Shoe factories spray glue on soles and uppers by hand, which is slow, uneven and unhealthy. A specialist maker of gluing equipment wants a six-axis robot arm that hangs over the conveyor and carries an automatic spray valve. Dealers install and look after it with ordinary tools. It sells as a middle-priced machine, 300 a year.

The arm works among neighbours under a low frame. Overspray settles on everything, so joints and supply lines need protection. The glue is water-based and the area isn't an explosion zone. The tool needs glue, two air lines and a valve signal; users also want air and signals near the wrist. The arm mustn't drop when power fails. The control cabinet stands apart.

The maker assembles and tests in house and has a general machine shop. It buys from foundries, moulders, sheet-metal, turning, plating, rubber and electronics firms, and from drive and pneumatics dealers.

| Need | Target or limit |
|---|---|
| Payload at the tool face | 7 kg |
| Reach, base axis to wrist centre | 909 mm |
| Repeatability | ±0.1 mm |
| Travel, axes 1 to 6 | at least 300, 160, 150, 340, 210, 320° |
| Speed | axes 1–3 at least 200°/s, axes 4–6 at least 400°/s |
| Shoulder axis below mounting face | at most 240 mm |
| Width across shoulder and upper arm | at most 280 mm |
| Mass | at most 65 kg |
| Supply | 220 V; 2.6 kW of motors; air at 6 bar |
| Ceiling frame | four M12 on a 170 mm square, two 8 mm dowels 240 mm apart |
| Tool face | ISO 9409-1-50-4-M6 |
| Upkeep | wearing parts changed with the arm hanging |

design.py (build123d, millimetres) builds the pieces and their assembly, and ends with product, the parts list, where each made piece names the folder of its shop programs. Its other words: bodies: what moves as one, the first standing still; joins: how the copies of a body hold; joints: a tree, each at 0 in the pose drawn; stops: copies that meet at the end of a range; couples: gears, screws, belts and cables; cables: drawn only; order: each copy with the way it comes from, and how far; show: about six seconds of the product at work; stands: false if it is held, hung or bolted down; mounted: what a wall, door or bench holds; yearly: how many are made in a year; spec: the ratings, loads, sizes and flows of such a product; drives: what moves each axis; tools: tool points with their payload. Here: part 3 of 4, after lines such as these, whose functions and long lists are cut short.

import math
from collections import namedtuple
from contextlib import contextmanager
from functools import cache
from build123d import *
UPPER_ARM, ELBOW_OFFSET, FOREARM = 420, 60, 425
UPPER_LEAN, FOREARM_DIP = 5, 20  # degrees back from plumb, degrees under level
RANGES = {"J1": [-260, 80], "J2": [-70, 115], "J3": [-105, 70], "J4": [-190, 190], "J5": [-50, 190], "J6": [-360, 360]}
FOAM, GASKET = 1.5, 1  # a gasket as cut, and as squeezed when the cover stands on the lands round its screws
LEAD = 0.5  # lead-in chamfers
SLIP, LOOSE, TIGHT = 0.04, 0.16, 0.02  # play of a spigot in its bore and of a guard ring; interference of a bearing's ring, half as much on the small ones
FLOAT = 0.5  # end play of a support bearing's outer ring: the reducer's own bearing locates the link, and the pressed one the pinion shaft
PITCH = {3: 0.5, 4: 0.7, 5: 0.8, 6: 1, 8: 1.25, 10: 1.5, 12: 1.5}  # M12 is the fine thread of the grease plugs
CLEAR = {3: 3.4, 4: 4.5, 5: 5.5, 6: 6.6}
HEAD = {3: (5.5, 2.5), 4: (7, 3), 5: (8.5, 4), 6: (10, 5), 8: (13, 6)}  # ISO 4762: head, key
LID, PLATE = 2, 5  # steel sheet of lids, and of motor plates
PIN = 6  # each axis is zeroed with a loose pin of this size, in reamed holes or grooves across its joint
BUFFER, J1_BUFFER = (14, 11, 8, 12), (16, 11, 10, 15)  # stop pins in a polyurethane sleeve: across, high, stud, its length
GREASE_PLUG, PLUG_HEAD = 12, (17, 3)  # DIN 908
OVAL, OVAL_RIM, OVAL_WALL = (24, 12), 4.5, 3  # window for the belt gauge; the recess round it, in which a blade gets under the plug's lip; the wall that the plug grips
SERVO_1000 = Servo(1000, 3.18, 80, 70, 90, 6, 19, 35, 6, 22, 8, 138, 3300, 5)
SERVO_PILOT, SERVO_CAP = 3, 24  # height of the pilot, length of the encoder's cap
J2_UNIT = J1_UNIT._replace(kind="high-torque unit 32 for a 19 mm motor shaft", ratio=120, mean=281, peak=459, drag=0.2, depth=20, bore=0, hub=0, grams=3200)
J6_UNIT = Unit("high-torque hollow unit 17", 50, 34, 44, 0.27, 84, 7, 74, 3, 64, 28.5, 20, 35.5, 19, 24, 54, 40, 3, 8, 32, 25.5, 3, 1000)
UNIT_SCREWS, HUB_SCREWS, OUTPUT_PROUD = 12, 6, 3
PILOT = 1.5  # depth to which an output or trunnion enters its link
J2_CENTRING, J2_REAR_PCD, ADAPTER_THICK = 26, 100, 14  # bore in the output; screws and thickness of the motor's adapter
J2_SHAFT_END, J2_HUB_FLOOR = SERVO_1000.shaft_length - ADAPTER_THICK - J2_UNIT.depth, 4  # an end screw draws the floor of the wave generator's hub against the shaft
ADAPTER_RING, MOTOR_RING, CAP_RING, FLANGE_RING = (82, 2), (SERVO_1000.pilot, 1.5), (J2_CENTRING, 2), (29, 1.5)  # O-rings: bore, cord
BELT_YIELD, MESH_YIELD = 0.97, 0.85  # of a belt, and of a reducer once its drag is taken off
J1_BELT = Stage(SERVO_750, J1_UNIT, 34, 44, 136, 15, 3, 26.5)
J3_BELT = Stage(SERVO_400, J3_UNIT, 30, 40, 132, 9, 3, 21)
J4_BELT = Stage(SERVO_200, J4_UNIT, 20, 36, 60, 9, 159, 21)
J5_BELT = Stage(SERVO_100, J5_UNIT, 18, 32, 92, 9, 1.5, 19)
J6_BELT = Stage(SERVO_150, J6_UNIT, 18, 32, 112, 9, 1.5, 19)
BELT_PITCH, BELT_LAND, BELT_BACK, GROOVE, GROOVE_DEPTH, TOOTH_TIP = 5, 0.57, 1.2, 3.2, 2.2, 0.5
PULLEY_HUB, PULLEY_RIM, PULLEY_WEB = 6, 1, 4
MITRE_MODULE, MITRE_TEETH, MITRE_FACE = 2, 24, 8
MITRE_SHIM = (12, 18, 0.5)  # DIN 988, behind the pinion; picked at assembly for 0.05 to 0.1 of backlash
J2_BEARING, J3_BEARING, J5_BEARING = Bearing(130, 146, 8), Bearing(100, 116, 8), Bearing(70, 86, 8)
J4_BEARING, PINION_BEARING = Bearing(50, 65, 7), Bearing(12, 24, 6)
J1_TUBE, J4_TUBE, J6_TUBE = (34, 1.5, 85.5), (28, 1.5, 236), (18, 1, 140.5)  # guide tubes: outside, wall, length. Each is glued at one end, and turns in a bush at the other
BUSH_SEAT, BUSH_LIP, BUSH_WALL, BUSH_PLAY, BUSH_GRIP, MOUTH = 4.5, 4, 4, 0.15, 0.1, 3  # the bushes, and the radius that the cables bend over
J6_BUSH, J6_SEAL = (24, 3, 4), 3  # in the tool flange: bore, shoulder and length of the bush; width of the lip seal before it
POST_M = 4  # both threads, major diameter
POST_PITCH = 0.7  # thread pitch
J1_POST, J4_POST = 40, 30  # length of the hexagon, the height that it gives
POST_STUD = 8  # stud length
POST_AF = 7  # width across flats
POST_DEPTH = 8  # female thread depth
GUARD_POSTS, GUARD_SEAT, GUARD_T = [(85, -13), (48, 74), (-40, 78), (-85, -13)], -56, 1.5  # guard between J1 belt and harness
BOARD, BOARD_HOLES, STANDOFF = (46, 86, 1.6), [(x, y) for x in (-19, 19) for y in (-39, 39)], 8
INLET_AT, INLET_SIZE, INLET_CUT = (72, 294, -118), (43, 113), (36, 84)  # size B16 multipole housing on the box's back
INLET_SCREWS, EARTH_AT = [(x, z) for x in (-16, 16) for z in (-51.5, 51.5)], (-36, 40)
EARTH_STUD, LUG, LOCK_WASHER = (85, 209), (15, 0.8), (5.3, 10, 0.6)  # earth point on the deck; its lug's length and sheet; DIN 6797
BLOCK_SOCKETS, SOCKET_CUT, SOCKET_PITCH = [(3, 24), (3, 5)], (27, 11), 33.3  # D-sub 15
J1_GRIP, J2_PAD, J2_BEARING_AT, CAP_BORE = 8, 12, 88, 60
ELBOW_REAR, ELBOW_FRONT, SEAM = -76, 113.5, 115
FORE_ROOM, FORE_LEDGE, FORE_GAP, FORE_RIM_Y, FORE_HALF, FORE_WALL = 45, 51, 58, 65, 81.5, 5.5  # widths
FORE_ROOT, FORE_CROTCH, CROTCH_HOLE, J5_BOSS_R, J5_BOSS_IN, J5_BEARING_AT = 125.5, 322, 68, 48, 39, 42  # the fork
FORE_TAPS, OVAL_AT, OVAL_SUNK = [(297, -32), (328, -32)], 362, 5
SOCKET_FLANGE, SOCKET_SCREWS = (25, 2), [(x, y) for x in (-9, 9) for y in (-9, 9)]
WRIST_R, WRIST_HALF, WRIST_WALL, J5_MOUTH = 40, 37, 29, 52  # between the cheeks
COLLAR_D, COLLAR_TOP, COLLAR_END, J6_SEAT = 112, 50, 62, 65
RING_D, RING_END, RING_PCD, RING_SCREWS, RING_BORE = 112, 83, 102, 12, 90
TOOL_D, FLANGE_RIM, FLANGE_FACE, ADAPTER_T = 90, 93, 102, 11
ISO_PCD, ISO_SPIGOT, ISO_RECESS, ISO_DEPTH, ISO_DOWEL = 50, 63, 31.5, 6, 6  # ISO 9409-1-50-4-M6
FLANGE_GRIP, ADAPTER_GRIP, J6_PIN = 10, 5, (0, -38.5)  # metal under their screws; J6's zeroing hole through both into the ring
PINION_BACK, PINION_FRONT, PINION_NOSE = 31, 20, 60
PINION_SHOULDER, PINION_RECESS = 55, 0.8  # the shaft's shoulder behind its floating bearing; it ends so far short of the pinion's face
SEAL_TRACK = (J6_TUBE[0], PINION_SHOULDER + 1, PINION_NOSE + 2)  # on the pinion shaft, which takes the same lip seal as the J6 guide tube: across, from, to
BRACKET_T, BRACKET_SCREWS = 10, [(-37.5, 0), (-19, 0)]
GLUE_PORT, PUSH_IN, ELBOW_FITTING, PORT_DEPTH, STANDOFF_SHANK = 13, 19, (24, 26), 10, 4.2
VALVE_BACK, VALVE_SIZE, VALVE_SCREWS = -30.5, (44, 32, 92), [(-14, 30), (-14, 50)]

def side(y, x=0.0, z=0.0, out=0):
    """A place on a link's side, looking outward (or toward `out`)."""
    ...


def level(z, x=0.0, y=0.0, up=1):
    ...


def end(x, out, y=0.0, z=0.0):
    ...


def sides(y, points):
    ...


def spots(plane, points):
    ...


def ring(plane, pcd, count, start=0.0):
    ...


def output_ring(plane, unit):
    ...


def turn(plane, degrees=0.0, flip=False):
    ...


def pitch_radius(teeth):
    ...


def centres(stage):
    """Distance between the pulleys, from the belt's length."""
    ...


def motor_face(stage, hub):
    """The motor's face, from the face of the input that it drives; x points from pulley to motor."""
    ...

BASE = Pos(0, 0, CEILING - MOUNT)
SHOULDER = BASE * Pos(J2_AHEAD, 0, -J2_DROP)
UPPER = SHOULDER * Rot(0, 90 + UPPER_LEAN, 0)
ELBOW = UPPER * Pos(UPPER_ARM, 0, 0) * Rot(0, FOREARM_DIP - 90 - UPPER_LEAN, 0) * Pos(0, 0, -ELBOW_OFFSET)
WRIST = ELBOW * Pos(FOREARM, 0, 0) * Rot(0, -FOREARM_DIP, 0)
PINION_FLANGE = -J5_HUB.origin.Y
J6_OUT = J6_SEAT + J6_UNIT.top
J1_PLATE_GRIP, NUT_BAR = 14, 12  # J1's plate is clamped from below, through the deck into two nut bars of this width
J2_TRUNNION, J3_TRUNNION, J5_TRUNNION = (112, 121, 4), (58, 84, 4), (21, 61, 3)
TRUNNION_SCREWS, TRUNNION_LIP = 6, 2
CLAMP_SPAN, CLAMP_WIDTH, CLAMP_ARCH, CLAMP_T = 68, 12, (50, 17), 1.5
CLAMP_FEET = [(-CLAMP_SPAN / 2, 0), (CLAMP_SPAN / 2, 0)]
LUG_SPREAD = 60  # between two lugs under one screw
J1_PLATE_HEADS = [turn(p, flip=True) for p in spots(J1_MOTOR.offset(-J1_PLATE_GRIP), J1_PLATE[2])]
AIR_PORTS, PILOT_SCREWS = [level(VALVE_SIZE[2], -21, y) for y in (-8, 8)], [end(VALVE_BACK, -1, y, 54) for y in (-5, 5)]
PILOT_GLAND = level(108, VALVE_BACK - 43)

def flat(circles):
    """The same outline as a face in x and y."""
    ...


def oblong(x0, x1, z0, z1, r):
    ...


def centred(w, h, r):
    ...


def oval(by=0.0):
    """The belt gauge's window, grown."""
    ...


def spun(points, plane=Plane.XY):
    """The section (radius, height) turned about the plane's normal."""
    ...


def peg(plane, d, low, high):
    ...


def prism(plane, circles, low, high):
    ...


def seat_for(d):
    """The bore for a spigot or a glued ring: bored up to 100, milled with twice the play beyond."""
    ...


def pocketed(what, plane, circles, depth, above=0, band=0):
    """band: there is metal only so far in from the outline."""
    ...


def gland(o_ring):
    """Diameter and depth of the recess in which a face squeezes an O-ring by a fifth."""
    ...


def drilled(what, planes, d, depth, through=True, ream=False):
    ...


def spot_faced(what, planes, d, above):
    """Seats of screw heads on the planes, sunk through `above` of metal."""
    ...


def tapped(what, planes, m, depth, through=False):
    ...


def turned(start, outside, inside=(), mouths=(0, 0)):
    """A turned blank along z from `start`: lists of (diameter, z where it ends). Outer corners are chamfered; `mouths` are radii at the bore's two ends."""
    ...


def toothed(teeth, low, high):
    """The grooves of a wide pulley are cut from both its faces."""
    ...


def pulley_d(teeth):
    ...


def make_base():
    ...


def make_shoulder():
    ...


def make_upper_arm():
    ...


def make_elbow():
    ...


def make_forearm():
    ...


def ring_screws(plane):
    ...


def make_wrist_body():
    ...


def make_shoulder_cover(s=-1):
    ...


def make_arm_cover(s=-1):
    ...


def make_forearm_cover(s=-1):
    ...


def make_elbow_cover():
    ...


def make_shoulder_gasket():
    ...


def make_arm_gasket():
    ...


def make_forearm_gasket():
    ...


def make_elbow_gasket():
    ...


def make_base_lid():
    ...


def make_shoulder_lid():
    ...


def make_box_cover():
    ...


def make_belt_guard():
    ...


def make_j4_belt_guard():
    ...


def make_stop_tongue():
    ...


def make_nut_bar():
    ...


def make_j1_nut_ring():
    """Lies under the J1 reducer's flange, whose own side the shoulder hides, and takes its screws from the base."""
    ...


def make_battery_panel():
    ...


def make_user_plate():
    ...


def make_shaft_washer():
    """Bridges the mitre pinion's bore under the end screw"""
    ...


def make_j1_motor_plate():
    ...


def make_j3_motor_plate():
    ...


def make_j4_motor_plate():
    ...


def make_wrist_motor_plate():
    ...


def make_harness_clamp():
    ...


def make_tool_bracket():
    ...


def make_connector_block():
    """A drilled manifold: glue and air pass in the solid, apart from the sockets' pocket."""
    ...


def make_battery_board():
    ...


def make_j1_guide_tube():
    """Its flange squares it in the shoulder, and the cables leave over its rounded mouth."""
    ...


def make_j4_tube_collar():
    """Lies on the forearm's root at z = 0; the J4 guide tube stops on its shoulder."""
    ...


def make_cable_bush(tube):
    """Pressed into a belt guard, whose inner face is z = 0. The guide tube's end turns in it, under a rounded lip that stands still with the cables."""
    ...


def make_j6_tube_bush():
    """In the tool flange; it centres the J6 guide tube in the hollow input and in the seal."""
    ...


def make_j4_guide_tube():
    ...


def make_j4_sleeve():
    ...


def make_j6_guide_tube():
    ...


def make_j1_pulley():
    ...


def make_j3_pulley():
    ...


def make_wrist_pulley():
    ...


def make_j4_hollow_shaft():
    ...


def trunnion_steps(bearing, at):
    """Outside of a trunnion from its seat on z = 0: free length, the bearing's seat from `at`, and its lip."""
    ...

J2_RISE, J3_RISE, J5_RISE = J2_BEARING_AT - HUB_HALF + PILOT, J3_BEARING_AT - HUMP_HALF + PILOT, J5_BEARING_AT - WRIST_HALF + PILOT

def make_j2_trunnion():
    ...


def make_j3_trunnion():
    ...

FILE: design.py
def make_j5_trunnion():
    """The bearing next to the pinion is pressed against its shoulder and takes the gears' thrust; the one next to the pulley floats, behind a lip seal that is flush with the nose"""
    outside, seat, small = trunnion_steps(J5_BEARING, J5_RISE), WRIST_HALF - PILOT, PINION_BEARING
    low, nose, heads = PINION_BACK - seat, PINION_NOSE - seat, ring(level(outside[-1][1] - 2.5), J5_TRUNNION[1], TRUNNION_SCREWS)
    with BuildPart() as trunnion:
        turned(low, [(J5_MOUTH - SLIP, 0), *outside, (36, nose)], [(small.outside - TIGHT / 2, low + small.width), (J5_TRUNNION[0], PINION_SHOULDER - seat - small.width - FLOAT), (seat_for(small.outside), nose)])
        spot_faced("counterbores", heads, 6.2, 2.5)
        drilled("screws", heads, CLEAR[3], outside[-1][1] - 2.5)
    return trunnion.part


CAP_FLANGE, CAP_GAP, PINION_KEY = 4, 0.5, (4, 8)
PINION_KEYWAY = end(PINION_BEARING.bore / 2, 1, z=PINION_FRONT + 1.8 + PINION_KEY[1] / 2 - PINION_FLANGE)


def make_j2_motor_adapter():
    """Between the J2 reducer's back, on z = 0, and the motor. An O-ring seals each face, and the motor's threads are blind."""
    back, heads, (recess, sunk) = level(ADAPTER_THICK), ring(level(ADAPTER_THICK - 5.5), J2_REAR_PCD, 4), gland(MOTOR_RING)
    with BuildPart() as adapter:
        turned(-3, [(ADAPTER_RING[0] - SLIP, 0), (J2_UNIT.body - 1, ADAPTER_THICK)], [(50, ADAPTER_THICK - SERVO_PILOT - 0.5), (SERVO_1000.pilot + SLIP, ADAPTER_THICK - sunk), (recess, ADAPTER_THICK)])
        spot_faced("counterbores", heads, 10, 5.5)
        drilled("reducer", heads, CLEAR[5], ADAPTER_THICK - 5.5)
        tapped("motor", ring(back, SERVO_1000.pcd, 4, 45), SERVO_1000.screw, 9.5)
    return adapter.part


def make_j2_centring_cap():
    """Centres the J2 output in the near cheek, whose outer pad is z = 0. Grease and the wave generator's end screw go in through its plug."""
    with BuildPart() as cap:
        turned(-J2_PAD - 5, [(J2_CENTRING - SLIP, CAP_GAP - J2_PAD), (CAP_BORE - SLIP, 0), (86, CAP_FLANGE)])
        drilled("screws", output_ring(level(CAP_FLANGE), J2_UNIT), CLEAR[5], CAP_FLANGE)
        tapped("grease plug", [level(CAP_FLANGE)], GREASE_PLUG, CAP_FLANGE + J2_PAD + 5, through=True)
    return cap.part


def make_pinion_shaft():
    """Takes the J6 pulley on z = 0, and the mitre pinion on its far end. The lip seal's track is hardened and ground."""
    tip, shoulder, track, flange = (y - PINION_FLANGE for y in (PINION_FRONT + PINION_RECESS, PINION_SHOULDER, *SEAL_TRACK[1:]))
    width, length = PINION_KEY
    with BuildPart() as shaft:
        turned(tip, [(PINION_BEARING.bore + TIGHT / 2, shoulder), (15, track), (SEAL_TRACK[0], flange), (J6_UNIT.hub, 0)])
        tapped("pulley", ring(level(0), J6_UNIT.hub_pcd, HUB_SCREWS), 3, -flange, through=True)
        tapped("end screw", [level(tip, up=-1)], 4, 10)
        pocketed("keyway, DIN 6885", PINION_KEYWAY, [(x, 0, width / 2) for x in ((width - length) / 2, (length - width) / 2)], 0.6 * width)
    return shaft.part


def make_pinion_spacer():
    """Between the inner rings, so that the end screw clamps pinion and bearings without loading the balls."""
    length = PINION_SHOULDER - PINION_BACK - 2 * PINION_BEARING.width
    with BuildPart() as spacer:
        turned(0, [(15.5, length)], [(PINION_BEARING.bore + 0.2, length)])
    return spacer.part


def make_wrist_ring():
    high = RING_END - COLLAR_END
    heads = ring_screws(level(high - 1))
    with BuildPart() as black:
        turned(0, [(RING_D, high)], [(RING_BORE, 14.5), (J6_UNIT.body + 1, high)])
        spot_faced("seats", heads, 6.2, 1)
        drilled("screws", heads, CLEAR[3], high - 1)
        drilled("zeroing hole of J6", spots(level(high), [J6_PIN]), PIN, 4, through=False, ream=True)
    return black.part


def make_tool_flange():
    """On the J6 output at z = 0; its face follows ISO 9409-1-50-4-M6. An O-ring under it and a lip seal in its bore close the mitre gears' case."""
    high, (recess, sunk), (bore, shoulder, _) = FLANGE_FACE - J6_OUT, gland(FLANGE_RING), J6_BUSH
    heads, rim = output_ring(level(FLANGE_GRIP), J6_UNIT), FLANGE_RIM - J6_OUT
    with BuildPart() as flange:
        turned(-PILOT, [(TOOL_D, rim), (ISO_SPIGOT, high)],
               [(J6_UNIT.out + SLIP, 0), (recess, sunk), (J6_UNIT.shaft + 2, 2), (J6_TUBE[0] + 2, shoulder), (bore, high - ISO_DEPTH), (ISO_RECESS, high)])
        spot_faced("counterbores", heads, 6.2, high - FLANGE_GRIP)
        drilled("J6 output", heads, CLEAR[3], FLANGE_GRIP)
        tapped("tool", ring(level(high), ISO_PCD, 4, 45), 6, 10)
        drilled("dowel hole", ring(level(high), ISO_PCD, 1), ISO_DOWEL, 7, through=False, ream=True)
        drilled("zeroing hole of J6", spots(level(rim), [J6_PIN]), PIN, rim + PILOT, ream=True)
    return flange.part


def make_tool_adapter():
    """Fits ISO 9409-1-50-4-M6 on z = 0, centred on its outer spigot."""
    skirt, sunk = FLANGE_FACE - FLANGE_RIM - 0.3, ADAPTER_T - ADAPTER_GRIP
    bolts, studs = ring(level(ADAPTER_GRIP), ISO_PCD, 4, 45), spots(level(sunk, up=-1), BRACKET_SCREWS)
    with BuildPart() as adapter:
        turned(-skirt, [(TOOL_D, ADAPTER_T)], [(ISO_SPIGOT + SLIP, 0), (J6_TUBE[0] - 2.5 * J6_TUBE[1], ADAPTER_T)], (0, MOUTH))
        spot_faced("counterbores", bolts, 11, sunk)
        drilled("flange", bolts, CLEAR[6], ADAPTER_GRIP)
        spot_faced("counterbores", studs, 9.5, skirt + sunk)
        drilled("bracket", studs, CLEAR[5], ADAPTER_GRIP)
        drilled("dowel hole", ring(level(0, up=-1), ISO_PCD, 1), ISO_DOWEL + 0.02, 7, through=False, ream=True)
        drilled("way for the zeroing pin", spots(level(ADAPTER_T), [J6_PIN]), CLEAR[PIN], ADAPTER_T + skirt)
    return adapter.part


# ---- Bought pieces, drawn by their outsides
def hexagon(plane, flats, low, high):
    r = flats / math.sqrt(3)
    return plane.offset(low).location * Solid.extrude(Face(Wire.make_polygon([(r * math.cos(k * math.pi / 3), r * math.sin(k * math.pi / 3)) for k in range(6)])), (0, 0, high - low))


def solid(adds, cuts=()):
    with BuildPart() as piece:
        add(adds)
        if cuts:
            add(cuts, mode=Mode.SUBTRACT)
    return piece.part


XY = Plane.XY


def make_screw(m, length):
    d, key = HEAD[m]
    return solid(spun([(0, -length), (0.39 * m, -length), (m / 2, 0.12 * m - length), (m / 2, 0), (d / 2, 0), (d / 2, 0.9 * m), (0.45 * d, m), (0, m)]), [hexagon(XY, key, 0.45 * m, m)])


def make_button_screw(m, length):
    r, h = 0.95 * m, 0.55 * m
    return solid(spun([(0, -length), (0.39 * m, -length), (m / 2, 0.12 * m - length), (m / 2, 0), (r, 0), (r, 0.2 * h), (0.75 * r, 0.75 * h), (0.45 * r, h), (0, h)]), [hexagon(XY, 0.65 * m, 0.3 * h, h)])


def make_set_screw(m, length):
    return solid(spun([(0, -length), (0.3 * m, -length), (m / 2, 0.2 * m - length), (m / 2, 0), (0, 0)]), [hexagon(XY, m / 2, -length / 2, 0)])


WASHER = {4: (4.3, 9, 0.8), 5: (5.3, 10, 1)}  # ISO 7089


def make_washer(m):
    bore, d, t = WASHER[m]
    return solid(peg(XY, d, 0, t), [peg(XY, bore, 0, t)])


def make_pinion_shim():
    bore, d, t = MITRE_SHIM
    return solid(peg(XY, d, 0, t), [peg(XY, bore + 0.05, 0, t)])


def make_grease_plug():
    d, high = PLUG_HEAD
    return solid([peg(XY, GREASE_PLUG, -12, 0), peg(XY, d, 0, high)], [hexagon(XY, 6, high - 7, high)])


def make_lip_seal():
    r0, r1 = J6_TUBE[0] / 2, J6_BUSH[0] / 2
    return solid(spun([(r0 - 0.1, 0.3), (r0 + 0.8, 0.3), (r0 + 1.2, J6_SEAL - 1), (r1 - 1, J6_SEAL - 1), (r1 - 1, 0), (r1 + 0.05, 0), (r1 + 0.05, J6_SEAL), (r0 + 0.4, J6_SEAL), (r0 - 0.1, 0.9)]))


def make_blind_plug():
    return solid([peg(XY, PIN + 0.2, -4, 0), peg(XY, PIN + 3, 0, 4)])


def make_lock_washer():
    bore, d, t = LOCK_WASHER
    return solid(peg(XY, d, 0, t), [peg(XY, bore, 0, t), *(peg(p, 1.4, 0, t) for p in ring(XY, d - 0.6, 10))])


def make_earth_lug():
    length, t = LUG
    barrel = end(length, 1, z=2.4)
    return solid([prism(XY, [(0, 0, 5), (length - 6, 0, 2)], 0, t), peg(barrel, 4.6, -7, 0)], [peg(XY, 5.3, 0, t), peg(barrel, 3, -6, 0)])


def make_dowel():
    return solid(spun([(0, 0), (2.6, 0), (3, 1), (3, 11), (2.6, 12), (0, 12)]))


def make_key(width, length):
    """DIN 6885 A: length along x, standing on z = 0."""
    return solid(prism(XY, [(x, 0, width / 2) for x in ((width - length) / 2, (length - width) / 2)], 0, width))


def make_standoff():
    return solid(peg(XY, STANDOFF_SHANK, 0, STANDOFF), [peg(XY, 3, 0, STANDOFF)])


def make_post_standoff(length):
    up, down = (Align.CENTER, Align.CENTER, Align.MIN), (Align.CENTER, Align.CENTER, Align.MAX)
    with BuildPart() as standoff:
        Cylinder(0.59 * POST_AF, length, align=up)
        chamfer(standoff.edges().filter_by(GeomType.CIRCLE), 0.08 * POST_AF)  # turned ends, which cut the hexagon's corners
        with BuildSketch():
            RegularPolygon(POST_AF / 2, 6, major_radius=False, rotation=30)
        extrude(amount=length, mode=Mode.INTERSECT)
        with Locations((0, 0, length)):
            Cylinder(POST_M / 2, POST_DEPTH, align=down, mode=Mode.SUBTRACT)  # female thread, at its major diameter
        Cylinder(POST_M / 2 - 0.65 * POST_PITCH, 1.5 * POST_PITCH, align=down)  # undercut
        with Locations((0, 0, -1.5 * POST_PITCH)):
            Cylinder(POST_M / 2, POST_STUD - 1.5 * POST_PITCH, align=down)  # stud
        chamfer(standoff.edges().group_by(Axis.Z)[0], 0.6 * POST_PITCH)
    return standoff.part


def make_o_ring(bore, cord):
    return solid(Solid.make_torus((bore + cord) / 2, cord / 2))


def bearing_ring(bearing, outer):
    r0, r1, w = bearing.bore / 2, bearing.outside / 2, bearing.width
    a, b = (r0 + 0.36 * (r1 - r0), r1) if outer else (r0, r0 + 0.32 * (r1 - r0))
    if outer:  # with its seals, which stand back from the faces
        return solid(spun([(a, 0.3), (r1 - 0.3 * (r1 - r0), 0.3), (r1 - 0.3 * (r1 - r0), 0), (b - 0.3, 0), (b, 0.3), (b, w - 0.3), (b - 0.3, w), (r1 - 0.3 * (r1 - r0), w), (r1 - 0.3 * (r1 - r0), w - 0.3), (a, w - 0.3)]))
    return solid(spun([(a + 0.3, 0), (b, 0), (b, w), (a + 0.3, w), (a, w - 0.3), (a, 0.3)]))


def make_outer_ring(bearing):
    return bearing_ring(bearing, True)


def make_inner_ring(bearing):
    return bearing_ring(bearing, False)


def key_place(servo):
    """The floor of the keyway in a motor's shaft."""
    return end(servo.shaft / 2 - 0.6 * servo.key, 1, z=servo.shaft_length - 2 - servo.key_length / 2)


def plug_place(servo, hand):
    """Where the cable leaves a motor: sideways, from the plug beside its encoder."""
    return side(7 * hand, -0.39 * servo.frame, SERVO_CAP / 2 - servo.length)


def rotor_section(servo, gap=0.0):
    """Shaft, magnet drum, brake disc and encoder stub."""
    r, drum, disc, long = servo.shaft / 2 + gap, 0.23 * servo.frame + gap, 0.3 * servo.frame + gap, servo.length
    steps = [(r, -14 + gap), (drum, -0.52 * long - gap), (r, -0.64 * long + gap), (disc, -0.68 * long - gap), (0.5 * r + gap, 8 - long - gap)]
    return [p for (a, z), (b, _) in zip(steps, steps[1:] + [(0, 0)]) for p in ((a, z), (b, z))]


def make_servo_case(servo):
    f, body, corner = servo.frame, SERVO_CAP - servo.length, servo.pcd / 2 * math.sqrt(0.5)
    notch = HEAD[servo.screw][0] / 2 + 1
    with BuildPart() as case:
        add(prism(XY, centred(f, f, 0.03 * f), body, 0) & peg(XY, servo.pcd + 1.85 * servo.screw, body, 0))
        add([prism(turn(XY, 90 * k), oblong(corner - notch, f, corner - notch, f, notch), body, -servo.flange) for k in range(4)], mode=Mode.SUBTRACT)
        add([peg(XY, servo.pilot, 0, SERVO_PILOT), spun([(0, -servo.length), (0.33 * f, -servo.length, 3), (0.33 * f, body), (0, body)]), prism(level(body, -0.39 * f, up=-1), centred(0.2 * f, 14, 2), 0, SERVO_CAP - 2)])
        add([spun([(0, SERVO_PILOT), (servo.shaft / 2 + 0.3, SERVO_PILOT), *rotor_section(servo, 0.3)]), *(peg(p, CLEAR[servo.screw], -servo.flange, 0) for p in ring(XY, servo.pcd, 4, 45))], mode=Mode.SUBTRACT)
    return case.part


def make_servo_shaft(servo):
    r, top = servo.shaft / 2, servo.shaft_length
    centre_hole = [peg(level(top), servo.end_screw, -2.5 * servo.end_screw, 0)] if servo.end_screw else []
    return solid(spun([(0, top), (r - LEAD, top), (r, top - LEAD), *rotor_section(servo)]), [key_place(servo).location * make_key(servo.key, servo.key_length), *centre_hole])


def keyway(bore, key, low, high):
    return Solid.make_box(bore / 2 + 0.4 * key + 0.15, key + 0.04, high - low, Plane((0, -key / 2 - 0.02, low)))


def wave_generator(unit, gap=0.0):
    return peg(XY, 0.66 * unit.body + 2 * gap, max(6 - unit.depth, -15) - gap, 1 + gap)


def make_reducer_housing(unit):
    r, top = unit.body / 2, unit.top - OUTPUT_PROUD
    with BuildPart() as housing:
        add(spun([(unit.shaft / 2 + 0.45, -unit.depth), (r - 0.8, -unit.depth), (r, 0.8 - unit.depth), (r, 0), (unit.flange / 2, 0), (unit.flange / 2, unit.thick), (r, unit.thick), (r, top - 0.8), (r - 0.8, top),
                  (unit.out / 2 + 0.45, top), (unit.out / 2 + 0.45, 2), (unit.shaft / 2 + 0.45, 2)]))
        add([wave_generator(unit, 0.4), *(peg(p, CLEAR[unit.screw], 0, unit.thick) for p in ring(XY, unit.pcd, UNIT_SCREWS))], mode=Mode.SUBTRACT)
        if not unit.hub:  # recess, O-ring groove and threads for the motor adapter
            back, (recess, sunk) = level(-unit.depth, up=-1), gland(ADAPTER_RING)
            add([peg(back, ADAPTER_RING[0], -4, 0), peg(back, recess, -sunk, 0), *(peg(p, 5, -10, 0) for p in ring(back, J2_REAR_PCD, 4))], mode=Mode.SUBTRACT)
    return housing.part


def make_reducer_output(unit):
    r, face = unit.out / 2, level(unit.top)
    middle = [peg(XY, unit.shaft + 0.9, 0, unit.top if unit.bore else unit.top / 2 + 0.5)]
    if not unit.hub:  # room for the wave generator's hub, and the centring cap's bore and O-ring
        recess, sunk = gland(CAP_RING)
        middle = [peg(XY, unit.shaft + 3, 0, J2_SHAFT_END + J2_HUB_FLOOR + 1.5), peg(XY, J2_CENTRING, 0, unit.top), peg(face, recess, CAP_GAP - sunk, 0)]
    return solid(spun([(0, 2.3), (r, 2.3), (r, unit.top - LEAD), (r - LEAD, unit.top), (0, unit.top)]), [*middle, *(peg(p, unit.out_screw, -2.5 * unit.out_screw, 0) for p in output_ring(face, unit))])


def make_reducer_input(unit):
    if not unit.hub:  # the wave generator's hub, bored and keyed for the motor, with a floor for its end screw
        motor, low, high = SERVO_1000, -unit.depth - 5, J2_SHAFT_END + J2_HUB_FLOOR
        return solid([peg(XY, unit.shaft, low, high), wave_generator(unit)],
                     [peg(XY, motor.shaft + SLIP / 2, low, J2_SHAFT_END), keyway(motor.shaft, motor.key, low, J2_SHAFT_END), peg(XY, CLEAR[motor.end_screw], low, high)])
    collar, top = -unit.depth - 0.4, unit.top + 1 if unit.bore else unit.top / 2
    shaft = spun([(0, -unit.low), (unit.hub / 2 - 0.3, -unit.low), (unit.hub / 2, 0.3 - unit.low), (unit.hub / 2, collar), (unit.shaft / 2, collar), (unit.shaft / 2, top), (0, top)])
    hollow = [peg(XY, unit.bore, -unit.low, top)] if unit.bore else []
    return solid([shaft, wave_generator(unit)], [*hollow, *(peg(p, unit.hub_screw, -unit.low, collar) for p in ring(XY, unit.hub_pcd, HUB_SCREWS))])


def pulley_face(stage):
    return stage.width + 1.5


def set_screw(stage):
    """Thread and length of a motor pulley's set screw, and the place of its top."""
    m, length = (3, 4) if stage.servo.shaft < 10 else (4, 6)
    return m, length, side(stage.servo.shaft / 2 + length, 0, -pulley_face(stage) / 2 - PULLEY_RIM - PULLEY_HUB / 2)


def make_motor_pulley(stage):
    """Flanged, with keyway and set screw; z = 0 is the belt's middle."""
    d, half, servo = pulley_d(stage.small), pulley_face(stage) / 2, stage.servo
    low, (m, length, top) = -half - PULLEY_RIM - PULLEY_HUB, set_screw(stage)
    with BuildPart() as pulley:
        add(peg(XY, d, -half, half))
        toothed(stage.small, -half, half)
        add([peg(XY, d + 4.5, half, half + PULLEY_RIM), peg(XY, d + 4.5, -half - PULLEY_RIM, -half), peg(XY, servo.shaft + 2 * length + 3, low, -half)])
        add([peg(XY, servo.shaft + 0.02, low, 20), keyway(servo.shaft, servo.key, low, 20), peg(top, m, -length - 1, 5)], mode=Mode.SUBTRACT)
    return pulley.part


def make_belt(stage):
    """Round the driven pulley at the origin and the motor's on +x; z = 0 is its middle."""
    c, r0, r1 = centres(stage), pitch_radius(stage.large), pitch_radius(stage.small)
    a = math.acos((r0 - r1) / c)
    wrap, run = r0 * (math.pi - a), c * math.sin(a)

    def point(s, h):  # s along the pitch line from the far side of the driven pulley, h outside it
        half = stage.teeth * BELT_PITCH / 2
        sign, s = (1, s) if 0 <= s <= half else (-1, -s if s < 0 else 2 * half - s)
        if s < wrap:
            return (r0 + h) * math.cos(math.pi - s / r0), sign * (r0 + h) * math.sin(math.pi - s / r0)
        if s < wrap + run:
            return (r0 + h) * math.cos(a) + (s - wrap) * math.sin(a), sign * ((r0 + h) * math.sin(a) - (s - wrap) * math.cos(a))
        return c + (r1 + h) * math.cos(a - (s - wrap - run) / r1), sign * (r1 + h) * math.sin(a - (s - wrap - run) / r1)

    tooth = [(-1.45, 0), (-1.3, 1.2), (-0.6, 1.95), (0.6, 1.95), (1.3, 1.2), (1.45, 0)]
    inside = Wire.make_polygon([point(k * BELT_PITCH + u, -BELT_LAND - h) for k in range(stage.teeth) for u, h in tooth])
    with BuildPart() as belt:
        extrude(Face(flat([(0, 0, r0 + BELT_BACK), (c, 0, r1 + BELT_BACK)]).outer_wire(), [inside]), stage.width / 2, both=True)
    return belt.part


def mitre_gear(hub, phase):
    """Straight teeth on a 45 degree cone whose apex is the origin; `hub` closes the section behind them."""
    r, c = MITRE_MODULE * MITRE_TEETH / 2, math.sqrt(0.5)
    virtual, toe = r / c, 1 - MITRE_FACE * c / r
    involute = lambda t: math.tan(t) - t
    base = virtual * math.cos(math.radians(20))
    half = lambda h: (virtual + h) * ((math.pi * MITRE_MODULE / 4 - 0.08) / virtual + involute(math.radians(20)) - involute(math.acos(min(base / (virtual + h), 1))))
    flank = [(half(h * MITRE_MODULE), h * MITRE_MODULE) for h in (-1.6, -1, -0.5, 0, 0.5, 1)]
    heel = [Vector(r + h * c, t, r - h * c) for t, h in flank + [(-t, h) for t, h in flank[::-1]]]
    tooth = Solid.make_loft([Wire.make_polygon([p * k for p in heel]) for k in (toe, 1)], ruled=True)
    root = (r - 1.25 * MITRE_MODULE * c, r + 1.25 * MITRE_MODULE * c)
    return [spun([(root[0] * (toe - 0.01), root[1] * (toe - 0.01)), (root[0] * 1.01, root[1] * 1.01), *hub]), *(Rot(0, 0, phase + 360 * k / MITRE_TEETH) * tooth for k in range(MITRE_TEETH))]


def make_mitre_gear():
    """On the J6 input."""
    face, bore = J6_SEAT - J6_UNIT.low, J6_UNIT.bore / 2
    hub = [(20, 28.5), (20, face + 3), ((J6_UNIT.hub + SLIP) / 2, face + 3), ((J6_UNIT.hub + SLIP) / 2, face), (bore, face), (bore, face - PULLEY_WEB), (16, face - PULLEY_WEB), (16, 19.5)]
    return solid(mitre_gear(hub, 0), [peg(p, CLEAR[3], face - PULLEY_WEB, face) for p in ring(XY, J6_UNIT.hub_pcd, HUB_SCREWS)])


def make_mitre_pinion():
    bore, heel = (PINION_BEARING.bore + SLIP) / 2, PINION_BACK - MITRE_SHIM[2]
    hub = [(19, 29.5), (7.7, 29.5), (7.7, heel), (bore, heel), (bore, PINION_FRONT), (16, PINION_FRONT)]
    return solid(mitre_gear(hub, 270 - FOREARM_DIP + 180 / MITRE_TEETH), [keyway(PINION_BEARING.bore, PINION_KEY[0], PINION_FRONT - 1, PINION_BACK)])


def make_buffer(d, high, m, stud):
    """A key fits either end."""
    return solid(spun([(0, -stud), (m / 2 - 0.8, -stud), (m / 2, 0.8 - stud), (m / 2, 0), (d / 2, 0), (d / 2, high, 1.5), (0, high)]), [hexagon(XY, 5, high - 4, high), hexagon(XY, 4, -stud, 3 - stud)])


def make_breather():
    return solid([spun([(1.5, -8), (3, -8), (3, 0), (8, 0), (8, 7), (13, 7), (13, 22, 3), (0, 22), (0, 8), (1.5, 8)]), hexagon(XY, 19, 0, 4)], [peg(XY, 3, -8, 8)])


def make_oval_plug():
    """Its wide lip lies on the recess's floor, z = 0, and its narrow one springs out behind the wall."""
    return solid([prism(XY, oval(2), 0, 1.5), prism(XY, oval(0.1), -OVAL_WALL, 0), prism(XY, oval(0.8), -OVAL_WALL - 1.2, -OVAL_WALL)])


def make_grommet():
    r = CROTCH_HOLE / 2
    return solid(spun([(7.5, -3), (r - 4, -3), (r - 4, -8), (r + 2, -8), (r + 2, -6), (r, -6), (r, 1), (r + 2, 1), (r + 2, 3), (r - 4, 3), (r - 4, -1), (7.5, -1)]))


def make_tube_bush():
    """Stretched 3 % over the end of the J6 guide tube, which is z = 0."""
    r = J6_TUBE[0] / 2
    return solid(spun([(0.97 * r, 0), (0.97 * r, -3), (r + 1.5, -3), (r + 1.5, 1.5, 1), (r - 1.5, 1.5, 1), (r - 1.5, 0)]))


def make_push_in(tube):
    """Round, and tightened by a key through its bore."""
    return solid(spun([(0, -4), (2.5, -4), (2.5, 0), (5, 0), (5, 16.5), (4.2, 16.5), (4.2, 17.5), (5, 17.5), (5, PUSH_IN), (0, PUSH_IN)]), [hexagon(XY, 2.5, -4, 3), peg(XY, tube + 0.1, 2, PUSH_IN)])


def make_push_in_elbow():
    """Its tube goes in from +x."""
    arm = Plane((0, 0, ELBOW_FITTING[0]), z_dir=(1, 0, 0))
    return solid([peg(XY, 6, -5, 0), hexagon(XY, 12, 0, 5), peg(XY, 11, 0, ELBOW_FITTING[0]), spun([(0, -7), (7, -7, 3), (7, ELBOW_FITTING[1] - 2), (5.5, ELBOW_FITTING[1] - 2), (5.5, ELBOW_FITTING[1]), (0, ELBOW_FITTING[1])], arm)],
                 [peg(XY, 3, -5, ELBOW_FITTING[0]), peg(arm, 3, 0, 10), peg(arm, 6.1, 8, ELBOW_FITTING[1])])


def bulkhead(d, collar, high, deep, bore):
    """A threaded body with a collar on z = 0."""
    return solid(spun([(0, -deep), (d / 2, -deep), (d / 2, 0), (collar / 2, 0), (collar / 2, 2), (d / 2 - 0.5, 2), (d / 2 - 0.5, high), (0, high)]), [peg(XY, bore, high - 6, high)])


def make_air_port():
    return bulkhead(9, 11, 4, 16, 4.1)


def make_user_socket():
    width, thick = SOCKET_FLANGE
    return solid([bulkhead(16, 20, 9, 15, 12), prism(XY, centred(width, width, 3), 0, thick)], [peg(p, CLEAR[3], 0, thick) for p in spots(XY, SOCKET_SCREWS)])


def make_panel_nut(d, flats):
    return solid(hexagon(XY, flats, 0, 3), [peg(XY, d, 0, 3)])


def make_d_sub():
    screws = spots(XY, [(-SOCKET_PITCH / 2, 0), (SOCKET_PITCH / 2, 0)])
    return solid([prism(XY, centred(39.2, 12.5, 1), 0, 1), prism(XY, centred(24.6, 8, 2.5), 0, 6), prism(XY, centred(26, 10, 2.5), -9, 0)], [peg(p, 3.1, 0, 1) for p in screws])


def make_multipole_socket():
    return solid([prism(XY, centred(*INLET_SIZE, 3), 0, 4), prism(XY, centred(43, 93, 4), 0, 28), prism(XY, centred(34, 78, 3), -14, 0), *(prism(level(0, 0, s * 48), centred(20, 10, 2), 12, 26) for s in (-1, 1))],
                 [prism(XY, centred(35, 84, 3), 16, 28), *(peg(p, CLEAR[4], 0, 4) for p in spots(XY, INLET_SCREWS))])


VALVE_THREADS = [(level(35), 6, 6), (level(0, up=-1), 16, 8), (level(VALVE_SIZE[2]), 12, 10)]  # gland, air cap and adjuster: place, diameter, length


def stud(k):
    place, d, deep = VALVE_THREADS[k]
    return peg(place, d, -deep, 0)


def make_valve_body():
    """Automatic spray valve: the needle lies on z, the nozzle looks toward -z."""
    w, t, long = VALVE_SIZE
    with BuildPart() as body:
        with Locations((VALVE_BACK + w / 2, 0, long / 2)):
            Box(w, t, long)
        chamfer(body.edges(), 0.8)
        add([Solid.make_box(22, t, 11, Plane((-7.5, -t / 2, 35))), *(peg(side(0, x, z), 4, -t, t) for x, z in VALVE_SCREWS), *(peg(side(-t / 2, x, z), 3, -5, 0) for x, z in ((-7.5, 6), (7.5, 6), (-22, 52))),
             peg(end(VALVE_BACK, -1, z=GLUE_PORT), 6, -8, 0), *(peg(p, 5, -8, 0) for p in AIR_PORTS), *(peg(p, 3, -8, 0) for p in PILOT_SCREWS),
             *(peg(p, d, -deep - 2, 0) for p, d, deep in VALVE_THREADS)], mode=Mode.SUBTRACT)
    return body.part


def make_valve_gland():
    return solid([stud(0), hexagon(XY, 11, 35, 42), peg(XY, 3, 42, 46)])


def make_air_cap():
    return solid([stud(1), spun([(0.4, -22), (2, -22), (4, -19), (11, -19), (15.5, -15), (15.5, -6), (13, -5), (13, 0), (0.4, 0)])])


def make_valve_adjuster():
    z = VALVE_SIZE[2]
    return solid([stud(2), hexagon(XY, 18, z, z + 8), spun([(0, z), (8, z), (8, z + 22), (6.5, z + 23), (6.5, z + 26), (8.7, z + 27), (8.7, z + 43, 2), (0, z + 43)])])


def make_pilot_valve():
    """On the spray valve's back, in its coordinates: valve, coil and plug."""
    x = VALVE_BACK
    box = lambda x0, x1, half, z0, z1: prism(side(0, out=-1), oblong(x0, x1, z0, z1, 1.5), -half, half)
    return solid([box(x - 19, x, 9, 47, 62), box(x - 20, x, 10, 61, 101), box(x - 55, x - 19, 9, 76, 98), peg(PILOT_GLAND, 12, -11, 0)],
                 [peg(p, CLEAR[3], 0, 25) for p in PILOT_SCREWS])


# ---- The pieces. Made: its function, material and finish. Bought: the name it is ordered by.
PIECES, SHAPES = {}, {}
CAST, BAR, STEEL, SHEET = "aluminium A356", "aluminium 6061-T6", "steel C45", "steel DC01"  # the six links' castings are solution-treated and aged to T6
GREY, WHITE, BLACK, BLACK_STEEL, ZINC = "#77797b paint", "white paint", "black paint", "blackened steel", "zinc steel"


def made(name, make, material, finish, *sizes):
    SHAPES[name] = lambda: make(*sizes)
    PIECES[name] = {"folder": name.lower().replace(" ", "_"), "material": material, "finish": finish}


def bought(name, order, make, *sizes, **facts):
    SHAPES[name] = lambda: make(*sizes)
    PIECES[name] = {"bought": order, **facts}
    return name


def threads(planes, m, depth, male=False, pitch=None):
    """Threads of a bought piece, from each plane inward."""
    point = lambda p: [round(v, 3) for v in p.origin]
    return [{"male": male, "d": m, "pitch": pitch or PITCH[m], "from": point(p), "to": point(p.offset(-depth))} for p in planes]


made("Base", make_base, CAST, GREY)
made("Shoulder", make_shoulder, CAST, GREY)
made("Upper arm", make_upper_arm, CAST, GREY)
made("Elbow", make_elbow, CAST, WHITE)
made("Forearm", make_forearm, CAST, WHITE)
made("Wrist body", make_wrist_body, CAST, WHITE)
made("Near shoulder cover", make_shoulder_cover, CAST, WHITE, -1)
made("Far shoulder cover", make_shoulder_cover, CAST, WHITE, 1)
made("Near arm cover", make_arm_cover, CAST, WHITE, -1)
made("Far arm cover", make_arm_cover, CAST, WHITE, 1)
made("Near forearm cover", make_forearm_cover, CAST, WHITE, -1)
made("Far forearm cover", make_forearm_cover, CAST, WHITE, 1)
made("Elbow cover", make_elbow_cover, CAST, WHITE)
made("Shoulder gasket", make_shoulder_gasket, "foam", "black foam")
made("Arm gasket", make_arm_gasket, "foam", "black foam")
made("Forearm gasket", make_forearm_gasket, "foam", "grey foam")
made("Elbow gasket", make_elbow_gasket, "foam", "grey foam")
made("Base lid", make_base_lid, SHEET, ZINC)
made("Shoulder lid", make_shoulder_lid, SHEET, ZINC)
made("Belt guard", make_belt_guard, SHEET, ZINC)

made("J4 belt guard", make_j4_belt_guard, SHEET, ZINC)
made("Box cover", make_box_cover, SHEET, ZINC)
made("Battery panel", make_battery_panel, SHEET, ZINC)
made("User plate", make_user_plate, SHEET, ZINC)
made("Shaft washer", make_shaft_washer, "mild steel S235", ZINC)
made("Harness clamp", make_harness_clamp, SHEET, ZINC)
made("J1 nut ring", make_j1_nut_ring, "mild steel S235", ZINC)
made("Nut bar", make_nut_bar, "mild steel S235", ZINC)
made("Stop tongue", make_stop_tongue, "mild steel S235", ZINC)
made("J1 motor plate", make_j1_motor_plate, "mild steel S235", ZINC)
made("J3 motor plate", make_j3_motor_plate, "mild steel S235", ZINC)
made("J4 motor plate", make_j4_motor_plate, "mild steel S235", ZINC)
made("Wrist motor plate", make_wrist_motor_plate, "mild steel S235", ZINC)
made("Connector block", make_connector_block, BAR, "aluminium")
made("Tool bracket", make_tool_bracket, BAR, "aluminium")
made("Battery board", make_battery_board, "FR4", "green plastic")
made("J1 guide tube", make_j1_guide_tube, BAR, "aluminium")
made("J4 guide tube", make_j4_guide_tube, BAR, "aluminium")
made("J4 sleeve", make_j4_sleeve, BAR, "aluminium")
made("J6 guide tube", make_j6_guide_tube, "stainless steel 304", "stainless steel")
made("J4 tube collar", make_j4_tube_collar, BAR, "aluminium")
made("J1 cable bush", make_cable_bush, "acetal (POM)", "white plastic", J1_TUBE)
made("J4 cable bush", make_cable_bush, "acetal (POM)", "white plastic", J4_TUBE)
made("J6 tube bush", make_j6_tube_bush, "acetal (POM)", "white plastic")
made("J1 pulley", make_j1_pulley, BAR, "aluminium")
made("J3 pulley", make_j3_pulley, BAR, "aluminium")
made("Wrist pulley", make_wrist_pulley, BAR, "aluminium")
made("J4 hollow shaft", make_j4_hollow_shaft, BAR, "aluminium")
made("J2 trunnion", make_j2_trunnion, BAR, "aluminium")
made("J3 trunnion", make_j3_trunnion, BAR, "aluminium")
made("J5 trunnion", make_j5_trunnion, BAR, "aluminium")
made("J2 motor adapter", make_j2_motor_adapter, BAR, "aluminium")
made("J2 centring cap", make_j2_centring_cap, BAR, "aluminium")
made("Pinion shaft", make_pinion_shaft, STEEL, "steel")
made("Pinion spacer", make_pinion_spacer, BAR, "aluminium")
made("Wrist ring", make_wrist_ring, BAR, BLACK)
made("Tool flange", make_tool_flange, STEEL, BLACK_STEEL)
made("Tool adapter", make_tool_adapter, BAR, "aluminium")

NICKEL = dict(material="brass", finish="nickel")
bought("Dowel", "ISO2338 6x12", make_dowel)
bought("Standoff", f"STANDOFF M3x{STANDOFF}", make_standoff)
for name, length in (("Guard post", J1_POST), ("J4 guard post", J4_POST)):
    bought(name, f"male-female hexagon standoff M4 x {length} + 8, 7 across flats, brass", make_post_standoff, length, material="brass", finish="brass", grams=round(0.36 * length, 1),
           threads=threads([level(-1.5 * POST_PITCH)], POST_M, POST_STUD - 1.5 * POST_PITCH, True) + threads([level(length)], POST_M, POST_DEPTH))
bought("Earth lug", "ring terminal M5 for 2.5 mm2, tinned", make_earth_lug, material="copper", finish="tin", grams=1)
bought("Lock washer", "toothed lock washer DIN6797 A 5.3", make_lock_washer, material="spring steel", finish=ZINC, grams=0.3)
for name, sizes in (("O-ring", ADAPTER_RING), ("Motor O-ring", MOTOR_RING), ("Cap O-ring", CAP_RING), ("Flange O-ring", FLANGE_RING)):
    bought(name, "ORING {}x{}".format(*sizes), make_o_ring, *sizes)
bought("Lip seal", f"radial lip seal {J6_TUBE[0]} x {J6_BUSH[0]} x {J6_SEAL}, NBR, for grease", make_lip_seal, material="rubber NBR", finish="black rubber", grams=1.2)
bought("Grease plug", "screw plug DIN 908 M12 x 1.5, with bonded NBR seal", make_grease_plug, material="steel", finish=ZINC, grams=13, threads=threads([XY], GREASE_PLUG, 12, True))
bought("Pinion shim", "shim ring {} x {} x {}, steel, DIN 988".format(*MITRE_SHIM), make_pinion_shim, material="steel", finish="steel", grams=0.6)
bought("Blind plug", f"blind plug for a {PIN} mm hole", make_blind_plug, material="rubber", finish="black rubber", grams=0.4)
bought("Pinion bearing outer ring", "BEARING 6901", make_outer_ring, PINION_BEARING)
bought("Pinion bearing inner ring", "BEARING 6901", make_inner_ring, PINION_BEARING)
bought("Mitre gear", "mitre gear module 2, 24 teeth, case-hardened and ground, with 19 mm bore and six holes", make_mitre_gear, material="case-hardening steel 16MnCr5", finish="steel", grams=78)
bought("Mitre pinion", "mitre gear module 2, 24 teeth, case-hardened and ground, with 12 mm keyed bore", make_mitre_pinion, material="case-hardening steel 16MnCr5", finish="steel", grams=104)
for name, sizes, grams in (("Buffer", BUFFER, 12), ("J1 buffer", J1_BUFFER, 20)):
    bought(name, "stop buffer {} x {}, steel 10.9 in a polyurethane sleeve, with stud M{} x {}".format(*sizes), make_buffer, *sizes, material="steel", finish="black plastic", grams=grams, threads=threads([XY], *sizes[2:], True))
bought("Breather", "breather filter M6, 26 mm cap", make_breather, material="aluminium", finish="aluminium", grams=14, threads=threads([XY], 6, 8, True))
bought("Oval plug", "oval blind grommet {} x {}, two lips".format(*OVAL), make_oval_plug, material="rubber", finish="dark grey rubber", grams=2)
bought("Grommet", "membrane grommet for a 68 mm hole", make_grommet, material="rubber", finish="black rubber", grams=18)
bought("Tube bush", "end bush for an 18 mm tube", make_tube_bush, material="rubber", finish="black rubber", grams=0.6)
for tube in (6, 4):
    bought(f"Push-in fitting {tube}", f"push-in fitting M5, {tube} mm tube, round with inside hexagon, 10 bar", make_push_in, tube, material="brass", finish="black plastic", grams=6, threads=threads([XY], 5, 4, True))
bought("Glue elbow", "long elbow fitting M6, 6 mm tube, solvent-proof", make_push_in_elbow, material="PP", finish="#2b333d plastic", grams=9, threads=threads([XY], 6, 5, True))
bought("Air port", "bulkhead push-in union M9, 4 mm tube, self-sealing", make_air_port, grams=8, threads=threads([XY], 9, 16, True, 0.75), **NICKEL)
bought("Air port nut", "panel nut M9 x 0.75", make_panel_nut, 9, 12, grams=1.5, threads=threads([level(3)], 9, 3, pitch=0.75), **NICKEL)
bought("User socket", "circular socket with a square flange, 12 poles, 60 V 3 A, crimp contacts", make_user_socket, material="zinc", finish="black plastic", grams=20)
bought("D-sub socket", "D-sub 15 socket, removable crimp contacts, 125 V 5 A", make_d_sub, material="PBT-GF30", finish="dark grey plastic", grams=8)
bought("Multipole socket", "heavy-duty connector size B16, bulkhead housing with 72-pole insert, 250 V 10 A, and latch", make_multipole_socket, material="aluminium", finish="grey paint", grams=230)
SPRAY, valve_back = "automatic spray valve, 0.8 mm nozzle, 6 bar", end(VALVE_BACK, -1, z=GLUE_PORT)
bought("Valve body", SPRAY, make_valve_body, material="aluminium", finish="#f2f2f0 paint", grams=380,
       threads=threads(sides(VALVE_SIZE[1] / 2, VALVE_SCREWS), 4, 14) + threads([valve_back], 6, 8) + threads(AIR_PORTS, 5, 8) + threads(PILOT_SCREWS, 3, 8)
       + [t for p, d, deep in VALVE_THREADS for t in threads([p], d, deep + 2, pitch=1)])
GLAND, CAP, ADJUSTER = (threads([p], d, deep, True, 1) for p, d, deep in VALVE_THREADS)
bought("Valve gland", SPRAY, make_valve_gland, material="brass", finish="brass", grams=7, threads=GLAND)
bought("Air cap", SPRAY, make_air_cap, material="stainless steel 304", finish="stainless steel", grams=55, threads=CAP)
bought("Valve adjuster", SPRAY, make_valve_adjuster, material="stainless steel 304", finish="stainless steel", grams=60, threads=ADJUSTER)
bought("Pilot valve", "3/2 solenoid pilot valve 24 V 2.5 W with plug", make_pilot_valve, material="PA6-GF30", finish="dark grey plastic", grams=95)


def screw(m, length):
    return bought(f"Screw M{m}x{length}", f"ISO4762 M{m}x{length}", make_screw, m, length, finish=BLACK_STEEL)


def button(m, length):
    return bought(f"Button screw M{m}x{length}", f"ISO7380 M{m}x{length}", make_button_screw, m, length, finish=BLACK_STEEL)


def washer(m):
    return bought(f"Washer M{m}", f"ISO7089 M{m}", make_washer, m)


def bright(m, length):
    return bought(f"Bright screw M{m}x{length}", f"ISO4762 M{m}x{length}", make_screw, m, length, finish=ZINC)


def key(width, length):
    return bought(f"Key {width}x{length}", f"parallel key DIN6885 A {width} x {width} x {length}", make_key, width, length, material=STEEL, finish="steel", grams=round(0.0075 * width**2 * length, 1))


# ---- Where each copy sits, on which body, and the order in which they go together
# Screws of drives, stops and tool get thread locker; lids, panel, block, user plate, J5 trunnion and J6 reducer lie in liquid gasket. Neither is listed as a join
# The wrist body is the mitre gears' case, and takes 60 cm3 of the reducers' semi-fluid grease through its plug
PLACES, BODIES, JOINS, ORDER = {}, {"base": []}, [], []
STEPS = [ORDER]
FRAMES = {"base": BASE, "shoulder": SHOULDER, "upper arm": UPPER, "elbow": ELBOW, "forearm": ELBOW, "wrist": WRIST, "flange": WRIST}
HINGES, COUPLES, DRIVES = [], [], []


def xyz(v):
    return [round(c, 4) + 0.0 for c in v]


def on(link, place):
    """A place in a link, in the room."""
    return Plane(FRAMES[link] * place.location)


def within(outer, inner):
    return Plane(outer.location * inner.location)


def fit(name, body, *places):
    """Notes copies of a piece on a body, and gives their names."""
    first = len(PLACES.setdefault(name, []))
    PLACES[name] += [p.location for p in places]
    names = [f"{name}-{first + k + 1}" for k in range(len(places))]
    BODIES.setdefault(body, []).extend(names)
    return names


def put(names, way=None, travel=30):
    """A step of the assembly: the copies come from the side that `way` looks to."""
    STEPS[-1].append({"put": names, **({"from": xyz(way.z_dir), "travel": travel} if way else {})})
    return names


def lay(name, body, *places, travel=30):
    """Fits copies, which come in along their own z."""
    return put(fit(name, body, *places), places[0], travel)


@contextmanager
def group(name, way, travel):
    """What is fitted inside is built aside, and goes in as one."""
    STEPS.append([])
    yield
    steps = STEPS.pop()
    STEPS[-1].append({"group": name, "steps": steps})
    put([f"@{name}"], way, travel)


def back(place):
    return turn(place, flip=True)


def hinge(name, parent, child, place, limits=None):
    HINGES.append({"name": name, "type": "hinge", "on": parent, "moves": child, "at": xyz(place.origin), "axis": xyz(place.z_dir), **({"range": limits} if limits else {})})


def reducer(axis, unit, place, link, output, clocked):
    """A strain-wave unit: its housing on `link`, its output on another, its input on a body of its own. Gives the three copies."""
    order = f"strain wave reducer, {unit.kind}, {unit.ratio}:1, {unit.mean} N m mean and {unit.peak} peak, with crossed roller bearing and seals"
    rear, hub = ring(level(-unit.depth, up=-1), J2_REAR_PCD, 4), ring(level(-unit.low, up=-1), unit.hub_pcd, HUB_SCREWS)
    housing = [] if unit.hub else threads(rear, 5, 10)
    parts = [("housing", make_reducer_housing, link, place, 0.62, housing),
             ("output", make_reducer_output, output, clocked[0], 0.25, threads(output_ring(level(unit.top), unit), unit.out_screw, 2.5 * unit.out_screw)),
             ("input", make_reducer_input, f"{axis} input", clocked[1], 0.13, threads(hub, unit.hub_screw, unit.low - unit.depth - 0.4) if unit.hub else [])]
    copies = [fit(bought(f"{axis} reducer {part}", order, make, unit, material="steel", finish="steel", grams=round(share * unit.grams), threads=holes), body, at)[0] for part, make, body, at, share, holes in parts]
    sense = 1 if place.z_dir.dot(AXES[axis].z_dir) > 0 else -1
    hinge(f"{axis} input", link, f"{axis} input", place)
    COUPLES.append({"follows": f"{axis} input", "drive": axis, "ratio": sense * unit.ratio * (1 if axis == "J2" else -1), "between": [copies[2], copies[1]], "unit": True})
    return copies


def flange_screws(unit, place, link, length):
    lay(screw(unit.screw, length), link, *ring(place, unit.pcd, UNIT_SCREWS))


def servo(axis, motor, face, link, rotor):
    """Puts a motor on its plate or adapter, whose face is `face`."""
    order = f"AC servo motor {motor.watts} W 200 V, {motor.torque} N m, {6000 if motor.watts > 200 else 7000} rpm at most, frame {motor.frame}, with oil seal, 24 V brake and absolute encoder"
    centre_hole = {"threads": threads([level(motor.shaft_length)], motor.end_screw, 2.5 * motor.end_screw)} if motor.end_screw else {}
    case = fit(bought(f"Servo {motor.watts} W", order, make_servo_case, motor, material="aluminium", finish="black paint", grams=round(0.85 * motor.grams)), link, face)
    shaft = fit(bought(f"Servo {motor.watts} W rotor", order, make_servo_shaft, motor, material="steel", finish="steel", grams=round(0.15 * motor.grams), **centre_hole), rotor, face)
    DRIVES.append({"joint": axis, "by": case + shaft, **dict(zip(("rated", "peak", "speed"), RATINGS[axis])), "brake": True, **({"with": "J5"} if axis == "J6" else {})})
    return case + shaft


def motor_key(motor, face, rotor):
    return lay(key(motor.key, motor.key_length), rotor, Plane(face.location * key_place(motor).location), travel=10)


def motor_screws(motor, face, link):
    lay(screw(motor.screw, {6: 16, 5: 12, 4: 10}[motor.screw]), link, *ring(back(face).offset(motor.flange), motor.pcd, 4, 45), travel=motor.length)


def driven(name, stage, hub, body):
    """Screws a pulley or hollow shaft onto an input's face."""
    pulley = lay(name, body, hub)
    lay(screw(stage.unit.hub_screw, 2 * stage.unit.hub_screw + 2), body, *ring(hub.offset(PULLEY_WEB), stage.unit.hub_pcd, HUB_SCREWS))
    return pulley


def belt_drive(axis, stage, hub, link, plate, sizes, pulley, follows):
    """Motor, plate and pulley go in as one; the belt is slipped on and the plate drawn back in its slots."""
    motor, face, rotor, (thick, m, slots) = stage.servo, motor_face(stage, hub), f"{axis} rotor", sizes
    middle, (grub, length, top) = face.offset(stage.reach), set_screw(stage)
    small = bought(f"Pulley {stage.small} x {stage.width}", f"timing pulley HTD 5M, {stage.small} teeth, for a {stage.width} mm belt, bore {motor.shaft} with keyway", make_motor_pulley, stage,
                   material="aluminium", finish="aluminium", threads=threads([top.offset(1.5)], grub, length + 1.5))
    with group(f"{axis} motor", face, motor.length + 40):
        put(fit(plate, link, face))
        put(servo(axis, motor, face, link, rotor), back(face), 40)
        motor_screws(motor, face, link)
        motor_key(motor, face, rotor)
        wheel = lay(small, rotor, middle)
        lay(bought(f"Set screw M{grub}x{length}", f"ISO4026 M{grub}x{length}", make_set_screw, grub, length), rotor, Plane(middle.location * top.location), travel=12)
    if axis == "J1":
        lay("Nut bar", link, *spots(face.offset(thick), [(0, y) for x, y in slots if x > 0]))
        lay(screw(m, J1_PLATE_GRIP + thick + PLATE), link, *(on(link, p) for p in J1_PLATE_HEADS), travel=150)
    else:
        lay(washer(m), link, *spots(face.offset(thick), slots))
        lay(screw(m, 4 * m - 4), link, *spots(face.offset(thick + WASHER[m][2]), slots))
    belt = fit(bought(f"{axis} belt", f"timing belt HTD {stage.teeth * BELT_PITCH}-5M-{stage.width}", make_belt, stage, material="rubber CR", finish="black rubber"), link, hub.offset(stage.rise))
    ORDER.append({"put": belt, "in_place": "wound"})
    hinge(rotor, link, rotor, face)
    COUPLES.append({"follows": rotor, "drive": follows, "between": wheel + pulley, "belt": belt[0]})


def bearing(name, sizes, place, outer, inner, way=None, seat="glue"):
    """A bearing's two rings. The inner is pressed; a support bearing's outer ring finds its own place, in retaining compound."""
    if f"{name} outer ring" not in PIECES:
        order, area = f"thin section ball bearing {sizes.bore} x {sizes.outside} x {sizes.width}, sealed", 0.0045 * (sizes.outside**2 - sizes.bore**2) * sizes.width
        bought(f"{name} outer ring", order, make_outer_ring, sizes, material="bearing steel 100Cr6", finish="steel", grams=round(0.62 * area))
        bought(f"{name} inner ring", order, make_inner_ring, sizes, material="bearing steel 100Cr6", finish="steel", grams=round(0.38 * area))
    rings = put(fit(f"{name} outer ring", outer[0], place) + fit(f"{name} inner ring", inner[0], place), way or back(place), 30)
    JOINS.extend([[rings[0], outer[1], seat], [rings[1], inner[1], "press"]])


def guide(name, body, place, holder, way, travel):
    JOINS.append([put(fit(name, body, place), way, travel)[0], holder, "glue"])


def guard(name, bush, post, length, link, feet, points):
    """A belt guard on its posts. Its bush finds the guide tube's end before the screws are tightened."""
    face = feet.offset(length)
    lay(post, link, *spots(feet, points), travel=80)
    with group(name.lower(), face, 40):
        plate = put(fit(name, link, face))
        JOINS.append([put(fit(bush, link, face), back(face))[0], plate[0], "press"])
    lay(button(4, 8), link, *spots(face.offset(GUARD_T), points))


def sealed_cover(name, foam, link, place, outward, travel=30):
    """The gasket is stuck onto its cover, over the lands, and they go on as one."""
    with group(name.lower(), outward, travel):
        cover = put(fit(name, link, on(link, XY)))
        JOINS.append([put(fit(foam, link, place), back(outward))[0], cover[0], "glue"])


def plug(name, link, place, holder):
    JOINS.append([lay(name, link, on(link, place), travel=20)[0], holder, "press"])


def side_covers(name, link, rim, screws, m, grip, length):
    for s, hand in ((-1, "Near"), (1, "Far")):
        sealed_cover(f"{hand} {name} cover", f"{name.capitalize()} gasket", link, on(link, side(s * (rim + GASKET - FOAM / 2) + FOAM / 2, out=-1)), on(link, side(s * rim)))
        lay(screw(m, length), link, *(on(link, p) for p in sides(s * (rim + GASKET + grip), screws)))
        if name == "forearm":
            plug("Oval plug", link, side(s * (FORE_HALF - OVAL_SUNK), OVAL_AT), f"{hand} {name} cover-1")


def lug_place(place, k):
    return turn(place, k * LUG_SPREAD).offset(k * LUG[1])


def earth_point(link, place, lugs=2):
    """The earth lead ends in the first lug, and goes on from the second."""
    seat = on(link, place)
    for k in range(lugs):
        lay("Earth lug", link, lug_place(seat, k), travel=70)
    lay("Lock washer", link, seat.offset(lugs * LUG[1]), travel=70)
    lay(screw(5, 8), link, seat.offset(lugs * LUG[1] + LOCK_WASHER[2]), travel=70)


def harness_clamp(link, place):
    lay("Harness clamp", link, on(link, place))
    lay(washer(4), link, *spots(on(link, place).offset(CLAMP_T), CLAMP_FEET))
    lay(screw(4, 8), link, *spots(on(link, place).offset(CLAMP_T + WASHER[4][2]), CLAMP_FEET))


def rating(motor, unit, belt, speed):
    """Rated and peak torque at the joint (N m), and its speed (degrees a second). A motor peaks at three times its rated torque."""
    output = lambda torque: (torque * belt - unit.drag) * unit.ratio * MESH_YIELD
    return math.floor(min(output(motor.torque), unit.mean)), math.floor(min(output(3 * motor.torque), unit.peak)), speed


def belt_rating(stage, speed):
    return rating(stage.servo, stage.unit, BELT_YIELD * stage.large / stage.small, speed)


# The six axes. At their speeds the arm's motors stay under 6,000 rpm, the wrist's under 7,000, and no reducer passes 4,800.
# J4 and J6 turn more than once round, and are limited by the controller alone.
AXES = {"J1": on("base", XY), "J2": on("shoulder", side(0, out=-1)), "J3": on("upper arm", side(0, UPPER_ARM, out=-1)),
        "J4": on("elbow", end(SEAM, 1)), "J5": on("wrist", side(0, out=-1)), "J6": on("wrist", level(-FLANGE_FACE, up=-1))}
RATINGS = {"J1": belt_rating(J1_BELT, 270), "J2": rating(SERVO_1000, J2_UNIT, 1, 240), "J3": belt_rating(J3_BELT, 250),
           "J4": belt_rating(J4_BELT, 450), "J5": belt_rating(J5_BELT, 450), "J6": belt_rating(J6_BELT, 450)}
for (axis, place), parent, child in zip(AXES.items(), FRAMES, list(FRAMES)[1:]):
    hinge(axis, parent, child, place, RANGES[axis])
# The hard stops at both ends of a range: degrees past it, the buffer, and what it meets
OVERRUNS = {"J1": [(1, "J1 buffer-1", "Stop tongue-1")] * 2, "J2": [(3, "Buffer-1", "Shoulder-1"), (3, "Buffer-2", "Shoulder-1")],
            "J3": [(4, "Buffer-3", "Elbow-1"), (3.5, "Buffer-4", "Upper arm-1")], "J5": [(4, "Buffer-5", "Wrist body-1"), (3.5, "Buffer-6", "Wrist body-1")]}
STOPS = [{"joint": axis, "at": limit + s * past, "between": pair} for axis, ends in OVERRUNS.items() for s, limit, (past, *pair) in zip((-1, 1), RANGES[axis], ends)]
